**Smoothing hand plane, No. 3 size**

**Who and why**
- Furniture makers, joiners and training workshops that finish boards by hand instead of sanding.
- They want a small plane that leaves a clean surface, also on figured hardwood, and is quick to sharpen and reset.

**Market**
- 30,000 a year.
- Retail price about 140 dollars; factory cost no more than 55.

**Must fit**
- Replacement blades of this size: 44.5 mm wide, about 180 mm long, with an 11 mm lengthwise slot.
- A tool-chest compartment of 270 x 65 x 150 mm.

**Targets**
- Mass 1.4 kg, for work all day.
- Edge settable from 0.5 mm inside the sole to 0.5 mm outside, during work, without letting go of the plane.
- Reversing the depth control loses no more than 0.4 mm of depth.
- Edge can be tilted at least 1 degree each way to level it.
- Gap in the sole ahead of the edge settable from 1 mm or less to 2 mm or more. A screwdriver is acceptable here.
- Blade out for honing and back in without tools.
- Edge hardness 58 to 62 HRC.
- Sole flat within 0.05 mm, and it stays so. It leaves no marks on bare wood.

**Loads**
- Cutting force up to 150 N.
- Rear hand: 150 N forward, 100 N sideways. Front hand: 100 N.
- A control forced against its stop: 60 N on the depth control, 50 N on the others.

**Environment**
- Unheated workshops, damp air, sweaty hands, dry winters.

**Maker and suppliers**
- We are a hand-tool firm with machining, grinding, pressing, heat treatment, woodworking, moulding and finishing. Foundries for iron, steel, bronze and aluminium, forges, platers and fastener makers supply us.

**Design reasoning**

**What the hands and the wood ask**

The edge takes 150 N backwards. On a blade inclined at 45 degrees that splits into 150 × cos 45° = 106 N along the blade and 106 N square to it. The first tries to push the blade out of its setting, the second bends the edge. The handles take 150 N forward and 100 N sideways.

**Which way the blade lies**

A low blade with its bevel up would do without a chipbreaker. But a 180 mm blade at 12 degrees, starting 64 mm behind the toe, runs back to 64 + 180 × cos 12° = 240 mm. The compartment allows 270, so the blade would lie where the rear handle has to stand. I lay the blade at 45 degrees, bevel down. Its top then stands at most 132 mm above the sole, and the rear handle fits behind it. Figured grain now needs a chipbreaker close to the edge: 1 mm back as drawn, and adjustable.

**A gap that can be set**

A bed cast in one with the body is cheapest, but fixes the gap. A sliding toe plate could set it, but puts a joint in the sole where it must hold the fibres down, and the front handle would stand on the moving piece. So the bed is a separate casting, the frog, which slides 1 mm each way under two M6 screws. The edge sits 1.5 mm behind the front lip at mid-travel, so the gap runs from 0.5 to 2.5 mm.

A 5.9 mm rib on the body runs in a 6 mm groove in the frog. Over 40 mm of guide, 0.1 mm of play lets the frog turn by 0.12 mm across the 46.5 mm mouth. The frog's toe stands in two pockets milled to 2.5 mm above the sole face, which brings the bed to within 6.6 mm of the edge. I estimate that on an iron frog the edge would spring 0.01 mm under the full cut. The aluminium one gives 110 / 71 = 1.55 times as much, so the edge springs 0.016 mm at most; that is still to be tested.

**Body metal, mass and price**

The body holds about 97 cm³. In grey iron that is 97 × 7.2 = 0.70 kg. Aluminium would save 0.44 kg, but a soft sole wears and leaves grey marks. Bronze is heavier and costs several times as much, which the 55 dollars rule out. Milling from solid starts with 235 × 56 × 40 mm of steel, 4.1 kg, most of it turned to chips. So the body is sand cast in grey iron, stress relieved before machining so that the sole stays flat, then milled, broached at the mouth and ground. Casting asks for draft, fillets and stock on the cut faces. The thick bosses for the handle rods freeze after the 4 mm sole and need feeders of their own.

The mouth takes 46.5 mm out of a 56 mm sole, so the cheeks carry the bending there. They rise to nearly 39 mm a little further back.

Frog and lever cap don't slide on the wood, so both are cast in aluminium, AlSi7Mg, hardened to yield at about 180 MPa. Their 62.8 cm³ save 62.8 × (7.2 − 2.7) = 283 g over iron. The frog's threads bear it: the cap screw's 800 N shears 10 mm of M7 thread at 5 MPa, and the depth stud, seated at 4 N·m, shears its own at 22 MPa.

**Holding the blade without tools**

A thumbscrew on the cap would work, but takes several turns and clamps differently each time. I use a cam. The lever cap hooks under a fixed screw by a keyhole and rocks on it: the cam presses one end up, and the nose presses on the chipbreaker. The arms are nearly equal, 46.5 and 45.7 mm, so a squeeze of about 400 N at the cam gives about the same at the nose and 800 N in the screw. At a friction of 0.14 the bed alone holds 0.14 × 800 = 112 N against the 106 N of the cut, and the depth drive backs it up. The cam stops 11 degrees past centre. A leaf spring lies between cam and chipbreaker, so the turning cam doesn't drag the blade. The cap is cast aluminium, chromed; bronze would again cost more. Beside the screw 32 mm of its width is left, 7 mm thick, and 400 × 46 = 18,400 N·mm bends that at 70 MPa. The cap gives 0.2 mm, where iron would give 0.13, and the setting of the screw takes that up. The keyhole's notch and fatigue from repeated closing aren't in the 70 MPa and are still to be worked out.

**Setting depth with one finger**

A screw pulling straight on the blade at 1 mm pitch would change the depth by 0.71 mm a turn, and would sit at the blade's top, away from the hand. Instead a 31.6 mm wheel runs on an M7 x 1 stud just ahead of the rear handle and rocks a yoke. The yoke's arms are 20.5 mm to the wheel and 11.5 mm to the blade, so one turn gives 11.5 / 20.5 × sin 45° = 0.40 mm of depth. The left-hand thread makes clockwise deepen the cut.

The hole in the chipbreaker round the cap screw lets the blade slide 2 mm down and 3 mm up, so the edge goes from 1.4 mm outside the sole to 2.1 mm inside. With the chipbreaker set 3 mm back it still draws 0.7 mm inside.

60 N at the rim is 0.95 N·m. Against the stop, at a friction of 0.15 in thread and groove, that puts about 1,040 N on the yoke's lug. The yoke is therefore investment cast in 42CrMo4. Its lug and fork are then milled to size, because the play there is lost each time the wheel is reversed.

For tilt, a stamped lever carries a disc in the blade's slot. The disc moves 9.5 × sin 14° = 2.3 mm; less 0.35 mm of play, over 97 mm to the cap's nose, that is 1.1 degrees.

**Blade, handles and small pieces**

The blade is O1 tool steel, 2.1 mm thick, blanked, hardened to 60 HRC and ground with a 25 degree bevel. The chipbreaker is 1.9 mm C45 from a progressive die. Wheel and barrel nuts are turned from free-cutting bar; special screws are cold headed with rolled threads, and the chipbreaker screw gets a rolled knurl round its 16 mm head. Frog screws, washers, pins and plain rivets are bought.

The handles are acacia, lacquered, each clamped by an M6 rod and a barrel nut. A 100 N side pull 56 mm up the rear handle, over its half width of 12.5 mm, pulls the rod, which leans 26 degrees, with 100 × 56 / (12.5 × cos 26°) = 500 N. The nut bears on 55 mm² of wood: 9 MPa. An 8 mm bore instead of 6.5 would make it 13. What acacia bears at the rod's slant to its grain isn't shown, and has to be measured before release. The nuts have spare thread for dry winters.

**Putting it together**

Both handles go on the body first. The frog gets its tilt lever, stud, wheel, yoke and pin on the bench, then is screwed to the body. Chipbreaker and blade, already joined, drop over lug and disc. The cap, with cam and spring fitted, is laid on with the cam shut, and its screw is run down to set the squeeze.

**Check against the brief**

- Compartment: met. 237 mm long with the front knob's overhang, 56 wide, 132 high with the blade drawn back.
- Replacement blades: met for width, length and slot; thicker ones need the cap screw reset, and from about 3 mm the drive lug barely reaches the chipbreaker.
- Mass: met. About 1.32 kg against 1.4; with frog and lever cap in iron it would be 1.6.
- Depth range: met, at least 0.7 mm inside and 1.0 mm outside at any chipbreaker setting from 0.4 to 3 mm. The wheel lies 32 mm ahead of the rear handle's grip, within a finger's reach. Bed and cap drag with 2 × 112 = 224 N, which takes 60 × 224 / 1,040 = 13 N at the rim.
- Lost motion: met by calculation, 0.27 mm at drawn sizes. Lug and fork are milled to ±0.02 mm, measured over the zinc; the chipbreaker's window is shaved to ±0.03 in its die and the wheel's groove turned to ±0.02. That leaves at most 0.25 mm of play at the lug and 0.19 at the fork. In depth, lug, fork, pin and thread then lose 0.177 + 0.075 + 0.067 + 0.066 = 0.385 mm. A yoke left as cast would lose up to about 0.5 mm, and put about 5% of planes over 0.4. The milling adds to its cost.
- Tilt: met, 1.1 degrees at drawn sizes. The lug is 7 mm wide, so 1 degree takes 7 × sin 1° = 0.12 mm of play, and the milled lug leaves at least 0.15. As cast, a thick lug would drag before 1 degree in about 2% of planes.
- Gap: met, 0.5 to 2.5 mm.
- Blade out and back without tools: met for the blade and chipbreaker as a pair. To hone the edge, fingers part them at the screw's knurled head, where a plain one would take a screwdriver. 25 N each from finger and thumb on the 16 mm rim is 0.4 N·m, which clamps with about 220 N. With the cap's 800 N the joint holds 0.14 × 1,020 = 143 N, against the 112 N by which the bed drags on the blade as the depth is set. Whether fingers tighten it enough in use is to be tested. Closing the cam takes an estimated 46 N, which is firm.
- Hardness, flatness, marking and the finish on figured wood: to be tested.
- Damp and sweat: open. Sole, cheeks, blade, chipbreaker and leaf spring are bare and rust unless oiled or waxed; a protection that doesn't mark wood must be chosen.
- Hand and cutting loads: the rear handle's joint is worked out above; the front hand pulls the knob's rod with less, 100 × 50 / 15.8 = 316 N; the whole plane is to be tested under load.
- Forced controls: yoke and tilt lever stay below yield by calculation. 1,040 N × 5.3 mm bends the 7 × 4.4 mm lug at 244 MPa, against about 400 for 42CrMo4 even annealed; 50 N × 27 mm bends the lever's 4.6 × 1.52 mm neck at 250, against 355. The rest is to be tested.
- Cost: not costed, so the 55 dollars stay open until all pieces are priced at 30,000 a year. Grey iron, a stamped tilt lever, headed screws and bought pins serve it.

Two more trade-offs: setting the gap means taking the blade out, and a large change of the chipbreaker's set-back means resetting the cap screw.

design.py (build123d, millimetres) builds the pieces and their assembly, and ends with product, the parts list, where each made piece names the folder of its shop programs. Its other words: bodies: what moves as one, the first standing still; joins: how the copies of a body hold; joints: a tree, each at 0 in the pose drawn; holds_by: the pair that keeps a setting, or hand, or load; lifted: off the floor for this move; flexible: thin and springy; stops: copies that meet at the end of a range; couples: gears, screws, belts and cables; followers: pushed along until they touch; order: each copy with the way it comes from, and how far; show: about six seconds of the product at work; set: formed after fitting; pushed: stays until it is moved on; bends: pressed aside as the other moves; limbs: a latch, tab or flap that bends as part of its piece; carries: the load of its use; yearly: how many are made in a year; spec: the ratings, loads, sizes and flows of such a product; turn: leaves its place by turning. Part 1 of 2:

FILE: design.py
"""No. 3 iron smoothing plane."""
from math import cos, radians, sin, tan

from build123d import *


# Outlines are lists of corners: (x, y), or (x, y, radius) where the corner is round.
DRAFT, CAST_FILLET = 2, 2
M6, M7, M8 = 6, 7, 8
DRIVER_SLOT, SLOT_DEPTH = 1.2, 1.8  # for a 1.2 mm flat screwdriver
TAP_LEAD = 1.6  # room beyond a screw's tip, and beyond the tap's

# Body: the toe is at x = 0
LENGTH, WIDTH, SOLE, WALL = 235, 56, 4, 4.3
TOE_CORNER, HEEL_CORNER, HEEL_SWEEP = 9, 216.5, 27
CHEEK = [(12.5, 11), (27, 12.7), (46, 18.3), (57, 23.2), (70, 31.8), (80, 36.4), (92, 38.6), (108, 34.8),
         (123, 26.7), (140, 19.3), (163, 14), (193, 11.3), (208, 9.8)]
CHEEK_DRAFT, CHEEK_ROUND = 1.5, 1.5
RIB_X, RIB_T, RIB_H = 50, 5.5, 17
MOUTH_FRONT, MOUTH_REAR, MOUTH_W, THROAT_Z = 62.5, 70.5, 46.5, 1.5  # the mouth
SEAT, SEAT_X, SEAT_W = 14.5, (92, 115), 32  # two pads under the frog's screws
TOE_SEAT, TOE_SEAT_X, TOE_PAD_W, TOE_PAD_R = 2.5, (63, 89), 19, 6.5  # two pads sunk in the sole; their round corners lie behind the travel of the frog's toe
GUIDE_W, GUIDE_PLAY, GUIDE_H, GUIDE_X = 6, 0.1, 1.5, 95  # the rib between the pads runs in a groove of the frog and keeps it square
RIB_SIDE = (GUIDE_W - GUIDE_PLAY) / 2
STEP_H, STEP_T, STEP_BLEND = 9, 5, 8
FROG_SCREW_X, FROG_SCREW_Y, FROG_SCREW_L, FROG_SCREW_TAP, WASHER_T = 98.5, 9.5, 14, 10.5, 1.6  # ISO 7045 M6 screws on ISO 7089 washers
KNOB_X, KNOB_Z, KNOB_SEAT_D = 18.5, 7.5, 33
TOTE_Z, TOTE_PAD_X, TOTE_PAD_W = 7, 155, 29
BOSS_D, BOSS_TOP, TOTE_BOSS_X = 14, 16, 219  # tapped bosses inside knob and tote
NIB_X, NIB_D, NIB_H = 186, 6.5, 4.5  # the nib keeps the tote from turning
ROD_LEAN, ROD_GRIP, ROD_THREAD, ROD_WIRE = 26, 9, 14, 5.35  # rods of the handles

# The bed: x runs up the frog's face from the sole, z stands square on that face
BED_X, BED_ANGLE = 67, 45
BED = Location((BED_X, 0, 0), (0, -BED_ANGLE, 0))
CAP_SCREW_AT, CHIP_SCREW_AT, YOKE_AT, LEVER_AT = 56, 74, 92, 116

# Frog
FROG_PLAN = [(4.5, 20.5), (112.5, 20.5, 1), (117.5, 14, 8), (127, 9, 3)]
FROG_PLATE, FROG_BACK, FROG_SWEEP, FROG_TRAVEL = 4.8, 120, 38, 1
TOE_HEEL, TOE_SLOPE, FROG_STEP = 78, 35, 90  # the toe carries the bed down to 2 mm from the heel of the blade's bevel
GROOVES = [(BED_X - 1, TOE_SEAT_X[1], SOLE + 1), (FROG_STEP, FROG_BACK + 4, SEAT + GUIDE_H + 1)]  # for the rib, as (from, to, roof)
WELL_Z, WELL_W, FROG_SLOT_W = 19, 14, 6.6  # milled wells and slots of the two screws
SPINE_W, SPINE_DEPTH, YOKE_DROP = 21.5, 13.4, 8.5
PIN_D, PIN_L = 3, 24  # a grooved pin for the yoke, an ISO 8752 spring pin for the cam
STUD_Z, STUD_X, STUD_BOSS_D = 38.5, 129, 13
LEVER_BOSS_D, LEVER_BOSS_DEPTH, LEVER_SEAT, LEVER_STEP = 17, 7.3, 2.8, 119.5
# pockets in the face as (from, to, width, depth)
HEAD_RECESS, WINDOW, DISC_RECESS = (63, 85.5, 19.5, 4.2), (82, 105, 8, SPINE_DEPTH + 1), (100, 127, 14.8, LEVER_SEAT)
POCKET_R = 3.5
STUD = Location((STUD_X, 0, STUD_Z), (0, 90, 0))
LEVER = BED * Pos(LEVER_AT, 0, -LEVER_SEAT)

# Blade and chipbreaker
BLADE_W, BLADE_T, BLADE_TOP, BLADE_SHOULDER, BLADE_TOP_W, BEVEL = 44.5, 2.1, 181, 162, 32, 25
EDGE = -BLADE_T  # the edge is level with the sole
SLOT_W, SLOT_END = 11, 160
EYE_AT, EYE_D = 36, 17  # the eye passes the head of the chipbreaker screw
BLADE_PLAN = [(EDGE, BLADE_W / 2), (BLADE_SHOULDER, BLADE_W / 2, 5), (BLADE_TOP, BLADE_TOP_W / 2, 2)]
CHIP_T, CHIP_TOP, CHIP_SHOULDER, CHIP_TOP_W, SET_BACK = 1.9, 118, 98, 32, 1
ARCH_R, ARCH_FOOT_R, ARCH_RISE, ARCH_FALL, ARCH_LIP, NOSE_BEVEL = 16, 3, 20, 30, 3, 55  # the arched nose, as its screw holds it down
CHIP_HOLE_D, CHIP_HOLE_OFF, LUG_WINDOW = 12, 0.5, (5.2, 13)  # for the cap screw and the lug of the yoke
CHIP_HOLE_AT = CAP_SCREW_AT - CHIP_HOLE_OFF  # off centre, so that the edge still draws in with the chipbreaker set back 3 mm
BLADE_TRAVEL = [CHIP_HOLE_OFF + side * (CHIP_HOLE_D - M7) / 2 for side in (-1, 1)]
CHIP_FACE = BLADE_T + CHIP_T
CHIP_SCREW_HEAD, CHIP_SCREW_L, FINE_PITCH = (16, 3.5), 4.5, 0.75  # M8 fine
CHIP_KNURL = 48, 0.4, 0.5  # a rolled knurl for the fingers: its notches, their depth, and the plain collar that keeps them off the blade
ARCH_H = ARCH_R * (1 - cos(radians(ARCH_FALL))) + ARCH_LIP * sin(radians(ARCH_FALL))
CREST = EDGE + SET_BACK + ARCH_LIP * cos(radians(ARCH_FALL)) + ARCH_R * sin(radians(ARCH_FALL))
ARCH_RUN = ARCH_LIP + ARCH_R * tan(radians((ARCH_RISE + ARCH_FALL) / 2))
ARCH_PEAK = (EDGE + SET_BACK + ARCH_RUN * cos(radians(ARCH_FALL)), BLADE_T + ARCH_RUN * sin(radians(ARCH_FALL)))
ARCH_FOOT = ARCH_PEAK[0] + (ARCH_PEAK[1] - BLADE_T) / tan(radians(ARCH_RISE))
CHIP_PLAN = [(EDGE, BLADE_W / 2), (CHIP_SHOULDER, BLADE_W / 2, 5), (CHIP_TOP, CHIP_TOP_W / 2, 3)]

# Lever cap, cam and leaf spring
CAP_PLAN = [(CREST, 22, 2), (43, 22), (107, 12.8, 1)]
CAP_UNDER, CAP_FACE, CAP_NOSE = 10, 17, CHIP_FACE + ARCH_H
CAP_LIP, CAP_LAND, CAP_BROW, CAP_BEVEL = 1, 19, 28, 30  # the nose is ground to a lip that closes on the crest of the chipbreaker
# The screw's head is a 90 degree cone in a countersink, which the cap leaves only with its cam up
KEY_W, KEY_EYE_D, KEY_THROW, KEY_SINK_D = 7.4, 11.5, 11, 9
KEY_END = CAP_SCREW_AT + KEY_W / 2
CAP_SCREW_HEAD, CAP_SCREW_L, CAP_SCREW_THREAD, CAP_SCREW_TAP = (10.5, 3.2), 28, 14, 12
CAP_SCREW_Z = CAP_FACE + (CAP_SCREW_HEAD[0] - KEY_SINK_D) / 2
CAM_AT, CAM_Z, CAM_W, FORK_W, FORK_ROOT, FORK_R = 101.7, 13.5, 9, 9.6, 7.5, 2.5
LEAF_T, LEAF_W, LEAF_RIVET_AT, LEAF_BENDS, LEAF_END, LEAF_R, LEAF_SEAT = 0.61, 9.2, 66.5, (72.5, 95), 107.5, 5, 11
# Shut, the cam lies on a flat 11 degrees past centre and bends the cap; that strain is drawn as a squeeze of the leaf
CAM_SQUEEZE, CAM_OPEN = 0.15, 105
CAM_REACH = CAM_Z - CHIP_FACE - LEAF_T + CAM_SQUEEZE
CAM_SIDE = [(-4.1, -CAM_REACH, 4), (3.6, -CAM_REACH, 1.5), (5, -3.5, 6), (10.5, 1.6, 7), (24, -0.6, 18), (33.2, -9.2, 0.7), (34.8, -8, 0.7),
            (26, 2.4, 18), (12, 4.4, 50), (-5.2, 5, 5), (-5.7, -3, 6)]
CAM_PLAN = [(-8, CAM_W / 2), (11, CAM_W / 2, 20), (26, 9.3, 8), (35.5, 8.5, 6)]
LEAF_RIVET_D, LEAF_HOLE_D = 2, 2.1  # a solid rivet through leaf and cap
LEAF_GRIP = CAP_FACE - LEAF_SEAT + LEAF_T
LEAF_PLAN = [(LEAF_RIVET_AT - LEAF_W / 2, LEAF_W / 2, 4.4), (LEAF_END, LEAF_W / 2, 1.5)]
CAM = BED * Pos(CAM_AT, 0, CAM_Z)

# Depth adjuster: the yoke's origin is its pin
YOKE_PIN = (BED * Pos(YOKE_AT, 0, -YOKE_DROP)).position
YOKE_W, LUG_ARM, LUG_D, LUG_TIP = 7, 11.5, 5, 12.1  # the lug that drives the chipbreaker
FORK_BACK, FORK_END_D, FORK_GAP, FORK_OUT, FORK_ARCH = 7, 6.5, 10.6, 19.6, 5.4  # LUG_D and FORK_END_D are milled, to 0.02 either way
FORK_DROP = YOKE_PIN.Z - STUD_Z
YOKE_BORE, YOKE_SWING, WHEEL_TURN = 3.03, [-10, 15], [-1272, 2022]
YOKE_SIDE = [(5.5, 5, 2), (-3, 6), (-6, 3), (-3.6, -3.2, 4), (4, -5.2, 3), (FORK_BACK - 2.4, -14, 15), (FORK_BACK - 2, -FORK_DROP),
             (FORK_BACK + 0.8, -FORK_DROP), (FORK_BACK + 2.4, -7.5, 15), (8, -2, 20)]
WHEEL_D, WHEEL_T, WHEEL_L, WHEEL_RIM, WHEEL_DISH, WHEEL_SINK, WHEEL_LEDGE = 31.6, 8.5, 24, 1.6, 5.8, 0.8, 0.7
HUB_D, NECK_D, FLANGE_T, NECK_W, BAND_GROOVE = 14, 9.8, 2, 6.65, (0.7, 1)
KNURL_TEETH, KNURL_MODULE = 77, 0.4  # straight knurl in three bands; the lathe's knurl raises no such teeth, so they are hobbed
BAND_GROOVES = [WHEEL_L - WHEEL_T * k / 3 for k in (1, 2)]
WHEEL_X = YOKE_PIN.X + FORK_BACK - NECK_W / 2 - FLANGE_T
STUD_L, STUD_PITCH = 29, 1  # M7 left-hand from end to end
# A stud driver runs it into the frog with high-strength thread locker, until its dog point seats on the hole's floor at 4 Nm
STUD_GRIP, STUD_TAP, DOG_D = 8, 9.6, 5.6
STUD_FLOOR = STUD_TAP + TAP_LEAD + (M7 - STUD_PITCH - DOG_D) / 2 * tan(radians(20))

# Lateral lever: its origin is under its rivet
LEVER_T, LEVER_W, LEVER_R, LEVER_KINK_AT, LEVER_KINK, LEVER_L, LEVER_SWING = 1.52, 10, 1.3, 13, 4, 74, 14
GRIP_L, GRIP_W, EAR_H, EAR_ANGLE = 25, 4.6, 7, 82
DISC_ARM, DISC_D, DISC_T, DISC_PIN, DISC_HEAD, RIVET_D = 9.5, 10.3, 3, 3, 4.6, 3  # the disc runs in the slot of the blade
RIVET_GRIP = LEVER_BOSS_DEPTH - LEVER_SEAT + LEVER_T
LEVER_PLAN = [(-DISC_ARM - LEVER_W / 2, LEVER_W / 2, 4.9), (LEVER_KINK_AT + 3, LEVER_W / 2), (LEVER_L - GRIP_L - 2, GRIP_W / 2), (LEVER_L + 1, GRIP_W / 2)]
EAR = [(0, 0), (6, EAR_H, 12), (GRIP_L - 2, EAR_H + 1, 7.5), (GRIP_L, 0)]
GRIP = Pos(LEVER_KINK_AT, 0, 0) * Rot(0, LEVER_KINK, 0) * Pos(LEVER_L - LEVER_KINK_AT - GRIP_L, 0, 0)

# Handles
KNOB_SIDE = [(15.8, 0), (17.8, 2.2, 2.5), (17, 4.8, 0.5), (16, 5.2, 0.6), (15.7, 7.2, 2), (7.4, 21, 14), (20.8, 38.5, 20), (20.8, 61.3, 19.5), (5.75, 65)]
KNOB_H = KNOB_SIDE[-1][1]
TOTE_T, FRONT_ROUND, BACK_ROUND, RIM_ROUND = 25, 10, 12, 2
TOTE_FRONT = [(157, -6), (157, 21.3, 11), (204, 18.5, 11), (193.3, 46, 70), (157.5, 106)]
TOTE_BACK = [(234.5, -6), (233.6, 45, 60), (201.5, 96.5, 13.5), (229, 110, 12.5), (229, 130)]
TOTE_TOP = [(150, 81), (200, 107.7), (240, 120)]
BORE_D, NUT_BORE_D, BOSS_BORE_D, BOSS_BORE_H, NIB_BORE_D = 6.5, 11.5, 15, 10, 7.5  # bores of both handles
NUT_D, NUT_DOME = 11, 1.5
NUT_L, NUT_GRIP, NUT_TAP, NUT_EDGE = 19, 8, 13, 0.2  # the spare thread takes up the shrinking of the wood
NUT_SIDE = [(0, 0), (NUT_D / 2 - NUT_EDGE, 0), (NUT_D / 2, NUT_EDGE), (NUT_D / 2, NUT_L - NUT_DOME, 0.4), (NUT_D / 4, NUT_L, NUT_D * 0.85), (0, NUT_L)]
KNOB_NUT, TOTE_NUT = 38.5, 74  # from the top of each boss to its nut, along the rod
KNOB_NUT_SEAT = BOSS_TOP - KNOB_Z + KNOB_NUT
KNOB_ROD_L, TOTE_ROD_L = ROD_GRIP + KNOB_NUT + NUT_GRIP, ROD_GRIP + TOTE_NUT + NUT_GRIP
KNOB_ROD = Location((KNOB_X, 0, BOSS_TOP))
TOTE_ROD = Location((TOTE_BOSS_X - 2, 0, BOSS_TOP - 1), (0, -ROD_LEAN, 0))

# The four tapped holes of the body, as (place, depth)
BODY_TAPS = [(Location((FROG_SCREW_X, y, SEAT)), FROG_SCREW_TAP) for y in (-FROG_SCREW_Y, FROG_SCREW_Y)]
BODY_TAPS += [(KNOB_ROD, ROD_GRIP + TAP_LEAD), (TOTE_ROD, ROD_GRIP + TAP_LEAD)]

ON_END = (Align.CENTER, Align.CENTER, Align.MIN)
ACROSS = Rot(90, 0, 0) * Pos(0, 0, -PIN_L / 2)


def path(corners, close=False):
    """Straight lines through the corners, rounded where a corner has a radius."""
    radii = [c[2] if len(c) > 2 else 0 for c in corners]
    with BuildLine() as line:
        FilletPolyline([c[:2] for c in corners], radius=radii if close else radii[1:-1], close=close)
    return line.wire()


def outline(corners):
    face = Face(path(corners, close=True))
    return face if face.normal_at().Z > 0 else -face


def both_sides(half):
    """The corners of a shape that is symmetric about x, from those of its upper half."""
    return [(x, -y, *r) for x, y, *r in half] + half[::-1]


def span(start, end, width, radius=0):
    return both_sides([(start, width / 2, radius), (end, width / 2, radius)])


def turned(corners):
    """A solid of revolution about z from (radius, z) corners."""
    with BuildPart() as piece:
        with BuildSketch(Plane.XZ):
            add(outline(corners))
        revolve(axis=Axis.Z)
    return piece.part


def channel(stock):
    """Sole and cheeks, too long and too wide. The cheeks lean out for draft, and their crests are round."""
    with BuildPart() as piece:
        with BuildSketch(Plane.XZ.location * Location((0, SOLE, WIDTH / 2 - WALL), (CHEEK_DRAFT, 0, 0)) * Pos(0, -SOLE)):
            with BuildLine():
                crest = Spline(CHEEK)
                nose = TangentArc(CHEEK[0], (TOE_CORNER - 3, SOLE - 1), tangent=-(crest % 0))
                back = TangentArc(CHEEK[-1], (HEEL_CORNER, SOLE - 1), tangent=crest % 1)
                Line(nose @ 1, back @ 1)
            make_face()
        extrude(amount=2 * WALL)
        fillet(piece.faces().sort_by(Axis.Y)[-1].edges().filter_by(GeomType.LINE, reverse=True), CHEEK_ROUND)
        mirror(about=Plane.XZ)
        with Locations((LENGTH / 2, 0, -stock)):
            Box(LENGTH + 2, 2 * WIDTH, SOLE + stock, align=ON_END)
        fillet(piece.edges(Select.NEW).filter_by(Axis.X).filter_by_position(Axis.Y, -WIDTH / 2, WIDTH / 2), CHEEK_ROUND)
    return piece.part


def body_casting(stock=0):
    """The body before its frog seat, its mouth and the slope of the tote's boss are cut, with stock on the sole and the cheeks."""
    inside, lean = WIDTH / 2 - WALL, tan(radians(DRAFT))
    top = max(z for x, z in CHEEK) + 2
    base = Plane.XY.offset(-stock)
    with BuildPart() as body:
        with BuildSketch(base):
            with BuildLine():
                wide, tail = WIDTH / 2 + 5, HEEL_CORNER + WIDTH / 2 * tan(radians(HEEL_SWEEP))
                toe_r = (TOE_CORNER ** 2 + (WIDTH / 2) ** 2) / (2 * TOE_CORNER)
                toe, heel = toe_r - (toe_r ** 2 - wide ** 2) ** 0.5, tail - wide * tan(radians(HEEL_SWEEP))
                ThreePointArc((toe, wide), (0, 0), (toe, -wide))
                Polyline((toe, -wide), (heel, -wide), (tail, 0), (heel, wide), (toe, wide))
            make_face()
        extrude(amount=top + stock, taper=DRAFT)
        add(channel(stock), mode=Mode.INTERSECT)
        with BuildSketch(Plane.YZ.offset(-1)):
            flare = lean * top if stock else 0
            Polygon((-WIDTH / 2 - stock - flare, -stock), (WIDTH / 2 + stock + flare, -stock),
                    (WIDTH / 2 + stock, top), (-WIDTH / 2 - stock, top), align=None)
        extrude(amount=LENGTH + 1, mode=Mode.INTERSECT)

        # the block that the frog's seat is milled from
        with BuildSketch(Plane.XY.offset(SOLE - 1)):
            add(outline(span(*SEAT_X, SEAT_W, 3)))
        extrude(amount=SEAT + GUIDE_H - SOLE + 1, taper=DRAFT)
        fillet(body.edges(Select.NEW), CAST_FILLET)

        # cross rib ahead of the mouth
        with BuildSketch(Plane.XZ):
            foot, head = RIB_T / 2, RIB_T / 2 - lean * (RIB_H - SOLE)
            half = [(foot + 3, SOLE - 1), (foot + 3, SOLE), (foot, SOLE, 2), (head, RIB_H, 1.8)]
            add(outline([(RIB_X + x, *rest) for x, *rest in half] + [(RIB_X - x, *rest) for x, *rest in half[::-1]]))
        extrude(amount=inside + 1, both=True)

        # the step behind the frog sweeps back into the cheeks
        with BuildSketch(Plane.XY.offset(SOLE - 1)):
            back = SEAT_X[1] + 1
            add(outline(both_sides([(back - STEP_T, inside + 2), (back + STEP_BLEND + 1, inside + 2), (back + STEP_BLEND + 1, inside + 1),
                                    (back, inside + 1, STEP_BLEND)])))
        extrude(amount=STEP_H - SOLE + 1, taper=DRAFT)

        # the throat opens forward for the shaving, and back for the blade
        with BuildSketch(Plane.XZ):
            rise = STEP_H - THROAT_Z
            Polygon((MOUTH_FRONT, THROAT_Z), (MOUTH_REAR, THROAT_Z), (MOUTH_REAR + rise, STEP_H), (MOUTH_FRONT - rise / 2, STEP_H), align=None)
        extrude(amount=MOUTH_W / 2, both=True, mode=Mode.SUBTRACT)

        # seats of knob and tote; the tote's runs out as the round tail
        with BuildSketch(Plane.XY.offset(SOLE - 1)):
            with Locations((KNOB_X, 0)):
                Circle(KNOB_SEAT_D / 2)
        extrude(amount=KNOB_Z - SOLE + 1, taper=5 * DRAFT)
        fillet(body.edges(Select.NEW), CAST_FILLET)
        with BuildSketch(base):
            with Locations(((TOTE_PAD_X + LENGTH) / 2, 0)):
                SlotOverall(LENGTH - TOTE_PAD_X, TOTE_PAD_W)
        pad = extrude(amount=TOTE_Z + stock, taper=DRAFT, mode=Mode.PRIVATE)
        add(pad.fillet(0.8, pad.edges().group_by(Axis.Z)[-1]))
        fillet(body.edges(Select.NEW).filter_by_position(Axis.Z, SOLE - 0.1, SOLE + 0.1), CAST_FILLET)
        for x, z, d, high in ((KNOB_X, KNOB_Z, BOSS_D, BOSS_TOP), (TOTE_BOSS_X, TOTE_Z, BOSS_D, BOSS_TOP), (NIB_X, TOTE_Z, NIB_D, TOTE_Z + NIB_H)):
            with BuildSketch(Plane.XY.offset(z)):
                with Locations((x, 0)):
                    Circle(d / 2)
            extrude(amount=high - z, taper=DRAFT)
    return body.part


def tapped(d, depth):
    """A blind hole with a pitch of 1, down from z = 0: the thread, and the drilled room beyond it."""
    core, end = (d - 1) / 2, depth + TAP_LEAD
    return turned([(0, 0), (d / 2, 0), (d / 2, -depth), (core, -depth), (core, -end), (0, -end - core * tan(radians(20)))])


def make_body():
    with BuildPart() as body:
        add(body_casting())
        with Locations(TOTE_ROD):
            Box(BOSS_D + 2, BOSS_D + 2, BOSS_D, align=ON_END, mode=Mode.SUBTRACT)
        with Locations(((MOUTH_FRONT + MOUTH_REAR) / 2, 0, 0)):
            Box(MOUTH_REAR - MOUTH_FRONT, MOUTH_W, SOLE, align=ON_END, mode=Mode.SUBTRACT)
        with BuildSketch(Plane.XY.offset(TOE_SEAT)):
            with Locations(*[(0, side * (RIB_SIDE + TOE_PAD_W / 2)) for side in (-1, 1)]):
                add(outline(span(*TOE_SEAT_X, TOE_PAD_W, TOE_PAD_R)))
        extrude(amount=SOLE, mode=Mode.SUBTRACT)
        with BuildSketch(Plane.XY.offset(SEAT)):
            add(outline(span(*SEAT_X, SEAT_W)))
            add(outline(span(GUIDE_X, LENGTH, 2 * RIB_SIDE)), mode=Mode.SUBTRACT)
        extrude(amount=GUIDE_H, mode=Mode.SUBTRACT)
        for place, depth in BODY_TAPS:
            add(place * tapped(M6, depth), mode=Mode.SUBTRACT)
    return body.part

def frog_casting(stock=0):
    """The frog before it is cut, in the bed's coordinates, with stock on its face and its feet."""
    level = BED.inverse()  # level and plumb with the sole
    with BuildPart() as frog:
        with BuildSketch(Plane.XY.offset(stock)):
            add(outline(both_sides(FROG_PLAN)))
        extrude(amount=-FROG_BACK / 2, taper=DRAFT / 2)
        with BuildSketch(level * Plane.XZ.location):
            under, slope, step = BED_X + FROG_PLATE / sin(radians(BED_ANGLE)), tan(radians(TOE_SLOPE)), FROG_STEP + stock
            add(outline([(BED_X - 9, TOE_SEAT - stock), (TOE_HEEL - stock / slope, TOE_SEAT - stock), (step, TOE_SEAT + (step - TOE_HEEL) * slope),
                         (step, SEAT - stock), (FROG_BACK, SEAT - stock),
                         (FROG_BACK, FROG_BACK - under, FROG_SWEEP), (under + 110, 110), (BED_X - 9, 110)]))
        extrude(amount=WIDTH, both=True, mode=Mode.INTERSECT)

        # the spine ends in the ears of the yoke, and carries the boss of the stud
        with BuildSketch(Plane.XY.offset(-1)):
            add(outline(span(CAP_SCREW_AT, WINDOW[1], SPINE_W)))
        rib = extrude(amount=-SPINE_DEPTH, taper=DRAFT, mode=Mode.PRIVATE)
        with BuildSketch(Plane.XZ):
            add(outline([(CAP_SCREW_AT, 0), (CAP_SCREW_AT, -SPINE_DEPTH), (YOKE_AT + 7, -SPINE_DEPTH, 6), (YOKE_AT + 11, 0)]))
        rib &= extrude(amount=WIDTH, both=True, mode=Mode.PRIVATE)
        add(rib)
        fillet(frog.edges(Select.NEW), CAST_FILLET)
        with BuildSketch(level * Plane.YZ.offset(STUD_X).location):
            with Locations((0, STUD_Z + 1.5)):
                SlotCenterToCenter(3, STUD_BOSS_D, rotation=90)
        extrude(amount=FROG_BACK - STUD_X - 2, taper=-2 * DRAFT)
        with BuildSketch(Plane.XY.offset(-1)):
            with Locations((LEVER_AT, 0)):
                Circle(LEVER_BOSS_D / 2 + 1)
        extrude(amount=1 - LEVER_BOSS_DEPTH, taper=20)
    return frog.part


def frog_wells(stock=0):
    """The wells for the two screws; with stock, as their core leaves them."""
    with BuildPart() as wells:
        with BuildSketch(BED.inverse() * Pos(0, 0, WELL_Z + stock)):
            with Locations(*[(FROG_SCREW_X + FROG_TRAVEL - WELL_W, y) for y in (-FROG_SCREW_Y, FROG_SCREW_Y)]):
                SlotCenterToCenter(2 * WELL_W, WELL_W - 2 * stock)
        extrude(amount=2 * WELL_W, taper=-DRAFT / 2 if stock else 0)
    return wells.part


def make_frog():
    level = BED.inverse()
    with BuildPart() as frog:
        add(frog_casting())
        add(frog_wells(), mode=Mode.SUBTRACT)
        for start, end, width, depth in (HEAD_RECESS, WINDOW, DISC_RECESS, (LEVER_STEP, BLADE_TOP, WIDTH, LEVER_SEAT)):
            with BuildSketch():
                add(outline(span(start, end, width, POCKET_R)))
            extrude(amount=-depth, mode=Mode.SUBTRACT)
        with BuildSketch(level * Pos(0, 0, SEAT)):
            with Locations(*[(FROG_SCREW_X, y) for y in (-FROG_SCREW_Y, FROG_SCREW_Y)]):
                SlotOverall(M6 + 2 * FROG_TRAVEL, FROG_SLOT_W)
        extrude(amount=WELL_Z - SEAT, mode=Mode.SUBTRACT)
        for start, end, roof in GROOVES:
            with BuildSketch(level):
                with Locations(((start + end) / 2, 0)):
                    SlotOverall(end - start, GUIDE_W)
            extrude(amount=roof, mode=Mode.SUBTRACT)
        add(Pos(CAP_SCREW_AT, 0, 0) * tapped(M7, CAP_SCREW_TAP), mode=Mode.SUBTRACT)
        add(level * STUD * tapped(M7, STUD_TAP), mode=Mode.SUBTRACT)
        with Locations((LEVER_AT, 0, 0)):
            Hole(RIVET_D / 2 + 0.05)
        with Locations(Location((YOKE_AT, 0, -YOKE_DROP), (90, 0, 0))):
            Cylinder(PIN_D / 2, WIDTH, mode=Mode.SUBTRACT)
    return frog.part


def make_blade():
    with BuildPart() as blade:
        with BuildSketch():
            add(outline(both_sides(BLADE_PLAN)))
            with Locations(((EYE_AT + SLOT_END) / 2, 0)):
                SlotOverall(SLOT_END - EYE_AT, SLOT_W, mode=Mode.SUBTRACT)
            with Locations((EYE_AT, 0)):
                Circle(EYE_D / 2, mode=Mode.SUBTRACT)
        extrude(amount=BLADE_T)
        with BuildSketch(Plane.XZ):
            Polygon((EDGE, BLADE_T), (EDGE, 0), (EDGE + BLADE_T / tan(radians(BEVEL)), 0), align=None)
        extrude(amount=BLADE_W, both=True, mode=Mode.SUBTRACT)
    return blade.part


def strip_side(corners, thick):
    """The side view of a bent strip from the corners of its underside. A radius is that inside the bend: positive up, negative down."""
    points, normals = [Vector(c[:2]) for c in corners], []
    for a, b in zip(points, points[1:]):
        normals.append((b - a).normalized().rotate(Axis.Z, 90))
    lower, upper = [], []
    for corner, point, before, after in zip(corners, points, normals[:1] + normals, normals + normals[-1:]):
        r = corner[2] if len(corner) > 2 else 0
        top = point + (before + after) * (thick / (1 + before.dot(after)))
        lower.append((point.X, point.Y, abs(r) + thick * (r > 0)))
        upper.append((top.X, top.Y, abs(r) + thick * (r < 0)))
    return outline(lower + upper[::-1])


def make_chipbreaker():
    tip = EDGE + SET_BACK
    with BuildPart() as chipbreaker:
        with BuildSketch(Plane.XZ):
            add(strip_side([(tip, BLADE_T), (*ARCH_PEAK, -ARCH_R), (ARCH_FOOT, BLADE_T, ARCH_FOOT_R), (CHIP_TOP, BLADE_T)], CHIP_T))
            with Locations(Location((tip, BLADE_T), NOSE_BEVEL)):
                Rectangle(2 * ARCH_R, ARCH_R, align=(Align.CENTER, Align.MIN), mode=Mode.SUBTRACT)
        extrude(amount=BLADE_W, both=True)
        with BuildSketch():
            add(outline(both_sides(CHIP_PLAN)))
            with Locations((CHIP_HOLE_AT, 0)):
                Circle(CHIP_HOLE_D / 2, mode=Mode.SUBTRACT)
            with Locations((CHIP_SCREW_AT, 0)):
                Circle(M8 / 2, mode=Mode.SUBTRACT)
            with Locations((YOKE_AT, 0)):
                RectangleRounded(*LUG_WINDOW, 1, mode=Mode.SUBTRACT)
        extrude(amount=CAP_UNDER, mode=Mode.INTERSECT)
    return chipbreaker.part


def slotted(corners):
    """A turned or headed piece with a screwdriver slot across its top."""
    with BuildPart() as screw:
        add(turned(corners))
        with Locations((0, 0, corners[-1][1])):
            Box(2 * EYE_D, DRIVER_SLOT, 2 * SLOT_DEPTH, mode=Mode.SUBTRACT)
    return screw.part


def screw_side(d, length, head, crown, cone=0):
    r, high = head[0] / 2, head[1]
    return [(0, -length), (d / 2 - 0.6, -length), (d / 2, -length + 0.6), (d / 2, -cone), (r, 0), (r, high - crown, 0.5), (r / 2, high, r), (0, high)]


CHIP_SCREW_SIDE = screw_side(M8, CHIP_SCREW_L, CHIP_SCREW_HEAD, 0.3)
CAP_SCREW_SIDE = screw_side(M7, CAP_SCREW_L, CAP_SCREW_HEAD, 1.2, (CAP_SCREW_HEAD[0] - M7) / 2)


def make_chipbreaker_screw():
    notches, deep, collar = CHIP_KNURL
    with BuildPart() as screw:
        add(slotted(CHIP_SCREW_SIDE))
        with BuildSketch(Plane.XY.offset(collar)):
            with PolarLocations(CHIP_SCREW_HEAD[0] / 2, notches, start_angle=180 / notches):
                Rectangle(deep * 2 ** 0.5, deep * 2 ** 0.5, rotation=45)
        extrude(amount=CHIP_SCREW_HEAD[1], mode=Mode.SUBTRACT)
    return screw.part


def make_cap_screw():
    return slotted(CAP_SCREW_SIDE)


def cap_casting(stock=0):
    """The lever cap before it is cut, in the bed's coordinates, with stock under its nose."""
    nose, end = CAP_PLAN[0][0], CAP_PLAN[-1][0]
    with BuildPart() as cap:
        with BuildSketch(Plane.XY.offset(CAP_UNDER)):
            add(outline(both_sides(CAP_PLAN)))
        extrude(amount=CAP_UNDER, both=True, taper=DRAFT)
        with BuildSketch(Plane.XZ):
            add(outline([(nose - 1, CAP_NOSE - stock), (CAP_LAND - 2 * stock, CAP_NOSE - stock), (CAP_LAND + 5, CAP_UNDER, 8), (end + 1, CAP_UNDER),
                         (end + 1, CAP_FACE + 0.4), (CAM_AT - 4, CAP_FACE + 1.4, 25), (CAM_AT - 22, CAP_FACE, 60),
                         (CAP_BROW, CAP_FACE, 50), (nose - 1, CAP_UNDER + 0.6)]))
        extrude(amount=WIDTH, both=True, mode=Mode.INTERSECT)
    return cap.part


def make_lever_cap():
    with BuildPart() as cap:
        add(cap_casting())
        with BuildSketch(Plane.XZ):
            with Locations(Location((CREST, CAP_NOSE + CAP_LIP), CAP_BEVEL)):
                Rectangle(2 * CAP_BROW, CAP_FACE, align=(Align.CENTER, Align.MIN))
        extrude(amount=WIDTH, both=True, mode=Mode.SUBTRACT)
        with BuildSketch():
            with Locations((CAP_SCREW_AT - KEY_THROW, 0)):
                Circle(KEY_EYE_D / 2)
            add(outline(span(CAP_SCREW_AT - KEY_THROW - KEY_W / 2, KEY_END, KEY_W, KEY_W / 2 - 0.01)))
            add(outline(span(CAM_AT - FORK_ROOT, BLADE_TOP, FORK_W, FORK_R)))
        extrude(amount=2 * CAP_FACE, mode=Mode.SUBTRACT)
        with BuildSketch():
            with Locations(((LEAF_RIVET_AT + CAM_AT) / 2, 0)):
                SlotCenterToCenter(CAM_AT - LEAF_RIVET_AT, FORK_W)
        extrude(amount=LEAF_SEAT, mode=Mode.SUBTRACT)
        with Locations((CAP_SCREW_AT, 0, CAP_FACE)):
            CounterSinkHole(KEY_W / 2, KEY_SINK_D / 2, counter_sink_angle=90)
        with Locations((LEAF_RIVET_AT, 0, CAP_FACE)):
            Hole(LEAF_HOLE_D / 2)
        with Locations(Location((CAM_AT, 0, CAM_Z), (90, 0, 0))):
            Cylinder(PIN_D / 2, WIDTH, mode=Mode.SUBTRACT)
    return cap.part


def cam_casting():
    with BuildPart() as cam:
        with BuildSketch(Plane.XZ):
            add(outline(CAM_SIDE))
        extrude(amount=2 * CAM_W, both=True)
        with BuildSketch():
            add(outline(both_sides(CAM_PLAN)))
        extrude(amount=2 * CAM_W, both=True, mode=Mode.INTERSECT)
    return cam.part


def make_cam_lever():
    with BuildPart() as cam:
        add(cam_casting())
        Cylinder(PIN_D / 2 + 0.1, WIDTH, rotation=(90, 0, 0), mode=Mode.SUBTRACT)
    return cam.part


def make_leaf_spring():
    with BuildPart() as leaf:
        with BuildSketch(Plane.XZ):
            under = LEAF_SEAT - LEAF_T
            add(strip_side([(LEAF_PLAN[0][0], under), (LEAF_BENDS[0], under, -LEAF_R), (LEAF_BENDS[1], CHIP_FACE, LEAF_R), (LEAF_END, CHIP_FACE)], LEAF_T))
        extrude(amount=LEAF_W, both=True)
        with BuildSketch():
            add(outline(both_sides(LEAF_PLAN)))
            with Locations((LEAF_RIVET_AT, 0)):
                Circle(LEAF_HOLE_D / 2, mode=Mode.SUBTRACT)
        extrude(amount=CAP_FACE, mode=Mode.INTERSECT)
    return leaf.part


def yoke_casting(stock=0):
    """The yoke before it is bored, with stock on the round faces of its lug and fork, which are milled."""
    end = FORK_BACK, -FORK_DROP
    with BuildPart() as yoke:
        with BuildSketch(Plane.XZ):
            add(outline(YOKE_SIDE))
            with Locations(end):
                Circle(FORK_END_D / 2 + stock)
            with Locations(Location((0, 0), 90 + BED_ANGLE)):  # the lug stands square on the bed
                Rectangle(LUG_ARM, LUG_D - 0.6, align=(Align.MIN, Align.CENTER))
                with Locations((LUG_ARM, 0)):
                    Circle(LUG_D / 2 + stock)
                with Locations((LUG_TIP, 0)):
                    Rectangle(LUG_D, LUG_D + 2 * stock, align=(Align.MIN, Align.CENTER), mode=Mode.SUBTRACT)
        extrude(amount=FORK_OUT, both=True)
        with BuildSketch(Plane.YZ):
            low, shoulder = -FORK_DROP - FORK_END_D, -FORK_ARCH
            half = [(YOKE_W / 2, LUG_TIP), (YOKE_W / 2, shoulder, 1), (FORK_OUT / 2 + 0.6, shoulder - 1.5, 6), (FORK_GAP / 2 + 3, low),
                    (FORK_GAP / 2, low), (FORK_GAP / 2, shoulder - 3.6, FORK_GAP / 2 - 0.1)]
            add(outline(half + [(-y, *rest) for y, *rest in half[::-1]]))
        extrude(amount=FORK_OUT, both=True, mode=Mode.INTERSECT)
    return yoke.part


def make_yoke():
    with BuildPart() as yoke:
        add(yoke_casting())
        Cylinder(YOKE_BORE / 2, WIDTH, rotation=(90, 0, 0), mode=Mode.SUBTRACT)
    return yoke.part


def make_depth_stud():
    return turned([(0, -STUD_FLOOR), (DOG_D / 2, -STUD_FLOOR), (DOG_D / 2, -STUD_GRIP), (M7 / 2, (M7 - DOG_D) / 2 - STUD_GRIP),
                   (M7 / 2, STUD_L - 0.8), (M7 / 2 - 0.8, STUD_L), (0, STUD_L)])


def make_depth_wheel():
    rim, hub, neck, front, floor = WHEEL_D / 2, HUB_D / 2, NECK_D / 2, WHEEL_L - WHEEL_T, WHEEL_L - WHEEL_DISH
    dish = rim - WHEEL_RIM
    with BuildPart() as wheel:
        add(turned([(M7 / 2, 0), (hub - 0.3, 0), (hub, 0.3), (hub, FLANGE_T), (neck, FLANGE_T), (neck, FLANGE_T + NECK_W), (hub, FLANGE_T + NECK_W),
                    (hub, front, 0.4), (rim - 0.4, front), (rim, front + 0.4), (rim, WHEEL_L - 0.7), (rim - 0.7, WHEEL_L), (dish, WHEEL_L),
                    (dish, floor + WHEEL_LEDGE, 0.4), (dish - WHEEL_LEDGE, floor + WHEEL_LEDGE), (dish - WHEEL_LEDGE, floor, 0.4),
                    (M7 / 2 + WHEEL_SINK, floor), (M7 / 2, floor - WHEEL_SINK)]))
        with BuildSketch(Plane.XZ):
            with Locations(*[(rim, z) for z in BAND_GROOVES]):
                Rectangle(2 * BAND_GROOVE[1], BAND_GROOVE[0])
        revolve(axis=Axis.Z, mode=Mode.SUBTRACT)
        with BuildSketch(Plane.XY.offset(front)):
            with PolarLocations(rim - KNURL_MODULE, KNURL_TEETH, start_angle=180 / KNURL_TEETH):
                Trapezoid(2.5 * KNURL_MODULE, 2.5 * KNURL_MODULE, 70, rotation=90)
        extrude(amount=WHEEL_T, mode=Mode.SUBTRACT)
    return wheel.part


def make_lateral_lever():
    start, tail = LEVER_PLAN[0][0], (GRIP * Pos(GRIP_L, 0, 0)).position
    with BuildPart() as lever:
        with BuildSketch(Plane.XZ):
            add(strip_side([(start, 0), (LEVER_KINK_AT, 0, -LEVER_T), (tail.X, tail.Z)], LEVER_T))
        extrude(amount=LEVER_W, both=True)
        with BuildSketch():
            add(outline(both_sides(LEVER_PLAN)))
            with Locations((0, 0), (-DISC_ARM, 0)):
                Circle(RIVET_D / 2 + 0.05, mode=Mode.SUBTRACT)
        extrude(amount=LEVER_W, both=True, mode=Mode.INTERSECT)
        with Locations((-DISC_ARM, 0, 0)):
            Cone(DISC_HEAD / 2, 0, DISC_HEAD / 2, align=ON_END, mode=Mode.SUBTRACT)
        # the thumb grip: two ears folded down
        fold = GRIP * Pos(0, GRIP_W / 2, -LEVER_R)
        with BuildSketch(fold * Plane.XZ.location):
            with Locations((0, LEVER_R)):
                Rectangle(GRIP_L, LEVER_T, align=Align.MIN)
        bend = revolve(axis=Axis.X.located(fold), revolution_arc=-EAR_ANGLE)
        with BuildSketch(fold * Rot(-EAR_ANGLE, 0, 0) * Pos(0, 0, LEVER_R)):
            add(outline(EAR))
        ear = extrude(amount=LEVER_T)
        mirror([bend, ear], Plane.XZ)
    return lever.part


def make_lateral_disc():
    r, pin, head = DISC_D / 2, DISC_PIN / 2, DISC_HEAD / 2
    return turned([(0, -LEVER_T), (head, -LEVER_T), (pin, head - pin - LEVER_T), (pin, 0), (r, 0), (r, DISC_T, 0.4), (0, DISC_T)])


def make_knob():
    return turned(KNOB_SIDE + [(NUT_BORE_D / 2, KNOB_NUT_SEAT), (BORE_D / 2, KNOB_NUT_SEAT),
                               (BORE_D / 2, BOSS_BORE_H), (BOSS_BORE_D / 2, BOSS_BORE_H), (BOSS_BORE_D / 2, 0)])


def tote_grip():
    """The tote's outline with its front and back rounded, before it is cut to height."""
    with BuildPart() as tote:
        with BuildSketch(Plane.XZ):
            add(outline(TOTE_FRONT + TOTE_BACK[::-1]))
        extrude(amount=TOTE_T / 2, both=True)
        for corners, radius in ((TOTE_FRONT, FRONT_ROUND), (TOTE_BACK, BACK_ROUND)):
            line = path(corners)
            fillet([e for e in tote.edges() if abs(abs((e @ 0.5).Y) - TOTE_T / 2) < 0.01 and line.distance_to(((e @ 0.5).X, (e @ 0.5).Z)) < 0.01], radius)
    return tote.part


def crown(tote):
    return tote.faces().sort_by_distance((TOTE_TOP[1][0], 0, TOTE_TOP[1][1]))[0]


def tote_shape():
    with BuildPart() as tote:
        add(tote_grip())
        with BuildSketch(Plane.XZ):
            with BuildLine():
                ThreePointArc(TOTE_TOP)
                Polyline(TOTE_TOP[0], (TOTE_TOP[0][0], TOTE_Z), (TOTE_TOP[-1][0], TOTE_Z), TOTE_TOP[-1])
            make_face()
        extrude(amount=TOTE_T, both=True, mode=Mode.INTERSECT)
        fillet(crown(tote.part).edges(), RIM_ROUND)
    return tote.part

def make_tote():
    with BuildPart() as tote:
        add(tote_shape())
        with Locations(TOTE_ROD):
            Cylinder(BORE_D / 2, 2 * TOTE_NUT, align=ON_END, mode=Mode.SUBTRACT)
            with Locations((0, 0, TOTE_NUT)):
                Cylinder(NUT_BORE_D / 2, 2 * NUT_L, align=ON_END, mode=Mode.SUBTRACT)
        for x, d, depth in ((TOTE_BOSS_X, BOSS_BORE_D, BOSS_BORE_H), (NIB_X, NIB_BORE_D, NIB_H + 1)):
            with Locations((x, 0, TOTE_Z)):
                Cylinder(d / 2, depth, align=ON_END, mode=Mode.SUBTRACT)
    return tote.part


def rod(length, d=M6, edge=0.3):
    with BuildPart() as piece:
        Cylinder(d / 2, length, align=ON_END)
        chamfer(piece.edges().filter_by(GeomType.CIRCLE), edge)
    return piece.part


def handle_rod(length):
    with BuildPart() as piece:
        with Locations((0, 0, length / 2)):
            Cylinder(ROD_WIRE / 2, length - ROD_THREAD)
        with Locations((0, 0, 0), (0, 0, length - ROD_THREAD)):
            add(rod(ROD_THREAD))
    return piece.part


def make_knob_rod():
    return handle_rod(KNOB_ROD_L)


def make_tote_rod():
    return handle_rod(TOTE_ROD_L)


def make_barrel_nut():
    with BuildPart() as nut:
        add(slotted(NUT_SIDE))
        add(Rot(180, 0, 0) * tapped(M6, NUT_TAP), mode=Mode.SUBTRACT)
    return nut.part


# Bought parts
def make_frog_screw():
    return turned([(0, -FROG_SCREW_L), (2.4, -FROG_SCREW_L), (3, 0.6 - FROG_SCREW_L), (3, 0), (6, 0), (6, 4.6, 2.5), (0, 4.6)])


def make_frog_washer():
    return turned([(3.2, 0), (6, 0), (6, WASHER_T), (3.2, WASHER_T)])


def make_yoke_pin():
    return rod(PIN_L, PIN_D)


def make_cam_pin():
    with BuildPart() as pin:
        add(rod(PIN_L, PIN_D))
        Hole(PIN_D / 2 - 0.6)
        Box(0.36, PIN_D, PIN_L, align=(Align.CENTER, Align.MAX, Align.MIN), mode=Mode.SUBTRACT)
    return pin.part


def rivet(d, grip):
    """A solid round-head rivet, as set."""
    r, high = 0.875 * d, 0.6 * d
    return turned([(0, -grip - high), (r, -grip - high, high - 0.1), (r, -grip), (d / 2, -grip), (d / 2, 0), (r, 0), (r, high, high - 0.1), (0, high)])


def make_lateral_rivet():
    return rivet(RIVET_D, RIVET_GRIP)


def make_spring_rivet():
    return rivet(LEAF_RIVET_D, LEAF_GRIP)


if __name__ == "__main__":
    frog_screw, frog_washer, barrel_nut = make_frog_screw(), make_frog_washer(), make_barrel_nut()
    assembly = Compound(children=[
        Location() * make_body(),  # Body-1
        BED * make_frog(),  # Frog-1
        *[Pos(FROG_SCREW_X, y, WELL_Z) * frog_washer for y in (-FROG_SCREW_Y, FROG_SCREW_Y)],  # Frog washer
        *[Pos(FROG_SCREW_X, y, WELL_Z + WASHER_T) * frog_screw for y in (-FROG_SCREW_Y, FROG_SCREW_Y)],  # Frog screw
        BED * make_blade(),  # Blade-1
        BED * make_chipbreaker(),  # Chipbreaker-1
        BED * Pos(CHIP_SCREW_AT, 0, 0) * Rot(180, 0, 0) * make_chipbreaker_screw(),  # Chipbreaker screw-1
        BED * make_lever_cap(),  # Lever cap-1
        BED * Pos(CAP_SCREW_AT, 0, CAP_SCREW_Z) * make_cap_screw(),  # Cap screw-1
        CAM * make_cam_lever(),  # Cam lever-1
        CAM * ACROSS * Rot(0, 0, 90) * make_cam_pin(),  # Cam pin-1
        BED * make_leaf_spring(),  # Leaf spring-1
        BED * Pos(LEAF_RIVET_AT, 0, LEAF_SEAT - LEAF_T) * Rot(180, 0, 0) * make_spring_rivet(),  # Spring rivet-1
        Pos(YOKE_PIN) * make_yoke(),  # Yoke-1
        Pos(YOKE_PIN) * ACROSS * make_yoke_pin(),  # Yoke pin-1
        STUD * make_depth_stud(),  # Depth stud-1
        STUD * Pos(0, 0, WHEEL_X - STUD_X) * make_depth_wheel(),  # Depth wheel-1
        LEVER * make_lateral_lever(),  # Lateral lever-1
        LEVER * Pos(-DISC_ARM, 0, LEVER_T) * make_lateral_disc(),  # Lateral disc-1
        LEVER * Pos(0, 0, LEVER_T) * make_lateral_rivet(),  # Lateral rivet-1
        Pos(KNOB_X, 0, KNOB_Z) * make_knob(),  # Knob-1
        Location() * make_tote(),  # Tote-1
        KNOB_ROD * Pos(0, 0, -ROD_GRIP) * make_knob_rod(),  # Knob rod-1
        TOTE_ROD * Pos(0, 0, -ROD_GRIP) * make_tote_rod(),  # Tote rod-1
        KNOB_ROD * Pos(0, 0, KNOB_NUT) * barrel_nut,  # Barrel nut-1
        TOTE_ROD * Pos(0, 0, TOTE_NUT) * Rot(0, 0, 90) * barrel_nut,  # Barrel nut-2
    ])


def on_bed(x, z=0):
    return list((BED * Pos(x, 0, z)).position)


def way(place, x, y, z):
    return list((place * Pos(x, y, z)).position - place.position)


def thread(male, d, start, end, pitch=1):
    return {"male": male, "d": d, "pitch": pitch, "from": list(start), "to": list(end)}


def bore_thread(place, d, depth):
    return thread(False, d, place.position, (place * Pos(0, 0, -depth)).position)


def rod_threads(end):
    return [thread(True, M6, (0, 0, 0), (0, 0, ROD_THREAD)), thread(True, M6, (0, 0, end - ROD_THREAD), (0, 0, end))]


def both_ends(joint, ends, *between):
    return [{"joint": joint, "at": at, "between": list(between)} for at in ends]


UP, BACK, SIDE = [0, 0, 1], [1, 0, 0], [0, 1, 0]
UP_BED, OFF_BED, UNDER_BED, UP_ROD = way(BED, 1, 0, 0), way(BED, 0, 0, 1), way(BED, 0, 0, -1), way(TOTE_ROD, 0, 0, 1)
C10C, FREE_CUTTING, MAROON = "cold-heading steel C10C", "free-cutting steel 11SMnPb30", "#3a2024 paint"
WOOD = "acacia"  # a dense handle wood that bears the nuts, under red-brown lacquer

product = {
    "name": "No. 3 smoothing hand plane",
    "yearly": 30000,
    "pieces": {
        # The body is painted all over but for its ground sole and cheeks and its pads; the frog but for its bed and feet
        "Body": {"folder": "body", "material": "cast iron", "finish": "steel", "inside": MAROON,
                 "threads": [bore_thread(place, M6, depth) for place, depth in BODY_TAPS]},
        "Frog": {"folder": "frog", "material": "cast aluminium AlSi7Mg", "finish": MAROON,
                 "threads": [bore_thread(Pos(CAP_SCREW_AT, 0, 0), M7, CAP_SCREW_TAP), bore_thread(BED.inverse() * STUD, M7, STUD_TAP)]},
        "Frog washer": {"bought": "ISO7089 M6"},
        "Frog screw": {"bought": f"ISO7045 M6x{FROG_SCREW_L}"},
        "Blade": {"folder": "blade", "material": "tool steel O1", "finish": "steel"},
        "Chipbreaker": {"folder": "chipbreaker", "material": "steel C45", "finish": "steel",
                        "threads": [thread(False, M8, (CHIP_SCREW_AT, 0, BLADE_T), (CHIP_SCREW_AT, 0, CHIP_FACE), FINE_PITCH)]},
        "Chipbreaker screw": {"folder": "chipbreaker_screw", "material": C10C, "finish": "zinc steel",
                              "threads": [thread(True, M8, (0, 0, -CHIP_SCREW_L), (0, 0, -1), FINE_PITCH)]},
        "Lever cap": {"folder": "lever_cap", "material": "cast aluminium AlSi7Mg", "finish": "chrome"},
        "Cap screw": {"folder": "cap_screw", "material": C10C, "finish": "nickel",
                      "threads": [thread(True, M7, (0, 0, -CAP_SCREW_L), (0, 0, CAP_SCREW_THREAD - CAP_SCREW_L))]},
        "Cam lever": {"folder": "cam_lever", "material": "cast steel", "finish": "chrome"},
        "Cam pin": {"bought": "slotted spring pin ISO 8752 3 x 24, heavy duty, 6.32 kN", "material": "spring steel",
                    "finish": "oiled spring steel", "grams": 0.8, "flexible": True},
        "Leaf spring": {"folder": "leaf_spring", "material": "spring steel", "finish": "steel", "flexible": True},
        "Spring rivet": {"bought": f"RIVET {LEAF_RIVET_D}x{LEAF_GRIP:.1f}"},
        "Yoke": {"folder": "yoke", "material": "alloy steel 42CrMo4", "finish": "zinc steel"},
        "Yoke pin": {"bought": "grooved pin 3 x 24, steel, grooved over a quarter of its length", "material": "mild steel",
                     "finish": "zinc steel", "grams": 1.3},
        # The M7 thread of the stud, in wheel and frog, is left-handed, which only the joint can say
        "Depth stud": {"folder": "depth_stud", "material": C10C, "finish": "zinc steel", "threads": [thread(True, M7, (0, 0, -STUD_GRIP), (0, 0, STUD_L))]},
        "Depth wheel": {"folder": "depth_wheel", "material": FREE_CUTTING, "finish": "nickel",
                        "threads": [thread(False, M7, (0, 0, 0), (0, 0, WHEEL_L - WHEEL_DISH))]},
        "Lateral lever": {"folder": "lateral_lever", "material": "structural steel S355", "finish": "nickel"},
        "Lateral disc": {"folder": "lateral_disc", "material": C10C, "finish": "zinc steel", "set": True},
        "Lateral rivet": {"bought": f"RIVET {RIVET_D}x{RIVET_GRIP:.0f}", "finish": MAROON},  # only its lower head is painted, once set
        "Knob": {"folder": "knob", "material": WOOD, "finish": "mahogany"},
        "Tote": {"folder": "tote", "material": WOOD, "finish": "mahogany"},
        "Knob rod": {"folder": "knob_rod", "material": C10C, "finish": "zinc steel", "threads": rod_threads(KNOB_ROD_L)},
        "Tote rod": {"folder": "tote_rod", "material": C10C, "finish": "zinc steel", "threads": rod_threads(TOTE_ROD_L)},
        "Barrel nut": {"folder": "barrel_nut", "material": FREE_CUTTING, "finish": "nickel", "threads": [thread(False, M6, (0, 0, 0), (0, 0, NUT_TAP))]},
    },
    "bodies": {
        "frame": ["Body-1"],
        "frog": ["Frog-1", "Cap screw-1", "Yoke pin-1", "Depth stud-1", "Lateral rivet-1", "Lever cap-1", "Cam pin-1", "Leaf spring-1", "Spring rivet-1"],
        "blade": ["Blade-1", "Chipbreaker-1", "Chipbreaker screw-1"],
        "wheel": ["Depth wheel-1"],
        "yoke": ["Yoke-1"],
        "lateral lever": ["Lateral lever-1", "Lateral disc-1"],
        "cam": ["Cam lever-1"],
    },
    "joins": [["Yoke pin-1", "Frog-1", "press"], ["Cam pin-1", "Lever cap-1", "press"], ["Lateral disc-1", "Lateral lever-1", "stake"],
              ["Depth stud-1", "Frog-1", "glue"]],
    "joints": [
        # The frog slides only with its two screws slackened
        {"name": "mouth", "type": "slide", "on": "frame", "moves": "frog", "at": [FROG_SCREW_X, 0, SEAT], "axis": BACK,
         "range": [-FROG_TRAVEL, FROG_TRAVEL], "holds_by": ["Frog washer-1", "Frog-1"]},
        # Wheel and lateral lever put the edge below the sole, so they are set with the plane lifted
        {"name": "wheel", "type": "screw", "on": "frog", "moves": "wheel", "at": list(STUD.position), "axis": BACK, "pitch": -STUD_PITCH,
         "range": WHEEL_TURN, "lifted": True},
        {"name": "yoke", "type": "hinge", "on": "frog", "moves": "yoke", "at": list(YOKE_PIN), "axis": SIDE, "range": YOKE_SWING},
        # The blade has no pivot: it floats on the bed under the friction of the cap, and turns near the nose of the cap
        {"name": "blade", "type": "turn-slide", "on": "frog", "moves": "blade", "at": on_bed(CREST), "axis": UP_BED, "about": OFF_BED,
         "range": {"slide": BLADE_TRAVEL, "turn": [-1.3, 1.3]}, "holds_by": ["Leaf spring-1", "Chipbreaker-1"]},
        {"name": "lateral", "type": "hinge", "on": "frog", "moves": "lateral lever", "at": list(LEVER.position), "axis": OFF_BED,
         "range": [-LEVER_SWING, LEVER_SWING], "lifted": True, "holds_by": ["Lateral rivet-1", "Lateral lever-1"]},
        {"name": "cam", "type": "hinge", "on": "frog", "moves": "cam", "at": list(CAM.position), "axis": SIDE, "range": [-CAM_OPEN, 0],
         "holds_by": ["leaf", "Cam lever-1"]},
    ],
    "stops": [*both_ends("mouth", (-FROG_TRAVEL, FROG_TRAVEL), "Frog-1", "Frog screw-1"),
              *both_ends("blade.slide", BLADE_TRAVEL, "Chipbreaker-1", "Cap screw-1"),
              *both_ends("lateral", (-LEVER_SWING, LEVER_SWING), "Lateral disc-1", "Frog-1"),
              {"joint": "cam", "at": -CAM_OPEN, "between": ["Cam lever-1", "Lever cap-1"]}],
    # The lug is one tooth in one gap, with 0.2 of play and a ratio that falls 3% towards the ends
    "couples": [{"follows": "blade.slide", "drive": "yoke", "ratio": radians(LUG_ARM), "between": ["Chipbreaker-1", "Yoke-1"]}],
    "followers": [{"joint": "yoke", "between": ["Yoke-1", "Depth wheel-1"], "pushed": True},
                  {"joint": "blade.turn", "between": ["Blade-1", "Lateral disc-1"], "pushed": True},
                  {"joint": "leaf", "between": ["leaf", "Cam lever-1"], "toward": -1}],
    # The leaf bends along its whole length, not at one root
    "limbs": [{"name": "leaf", "of": "Leaf spring-1", "box": [[LEAF_BENDS[0], -LEAF_W, 0], [LEAF_END + 1, LEAF_W, CAP_FACE]],
               "at": on_bed(LEAF_BENDS[0], LEAF_SEAT), "axis": SIDE, "range": [-10, 1]}],
    "bends": [["Leaf spring-1", "Cam lever-1"]],
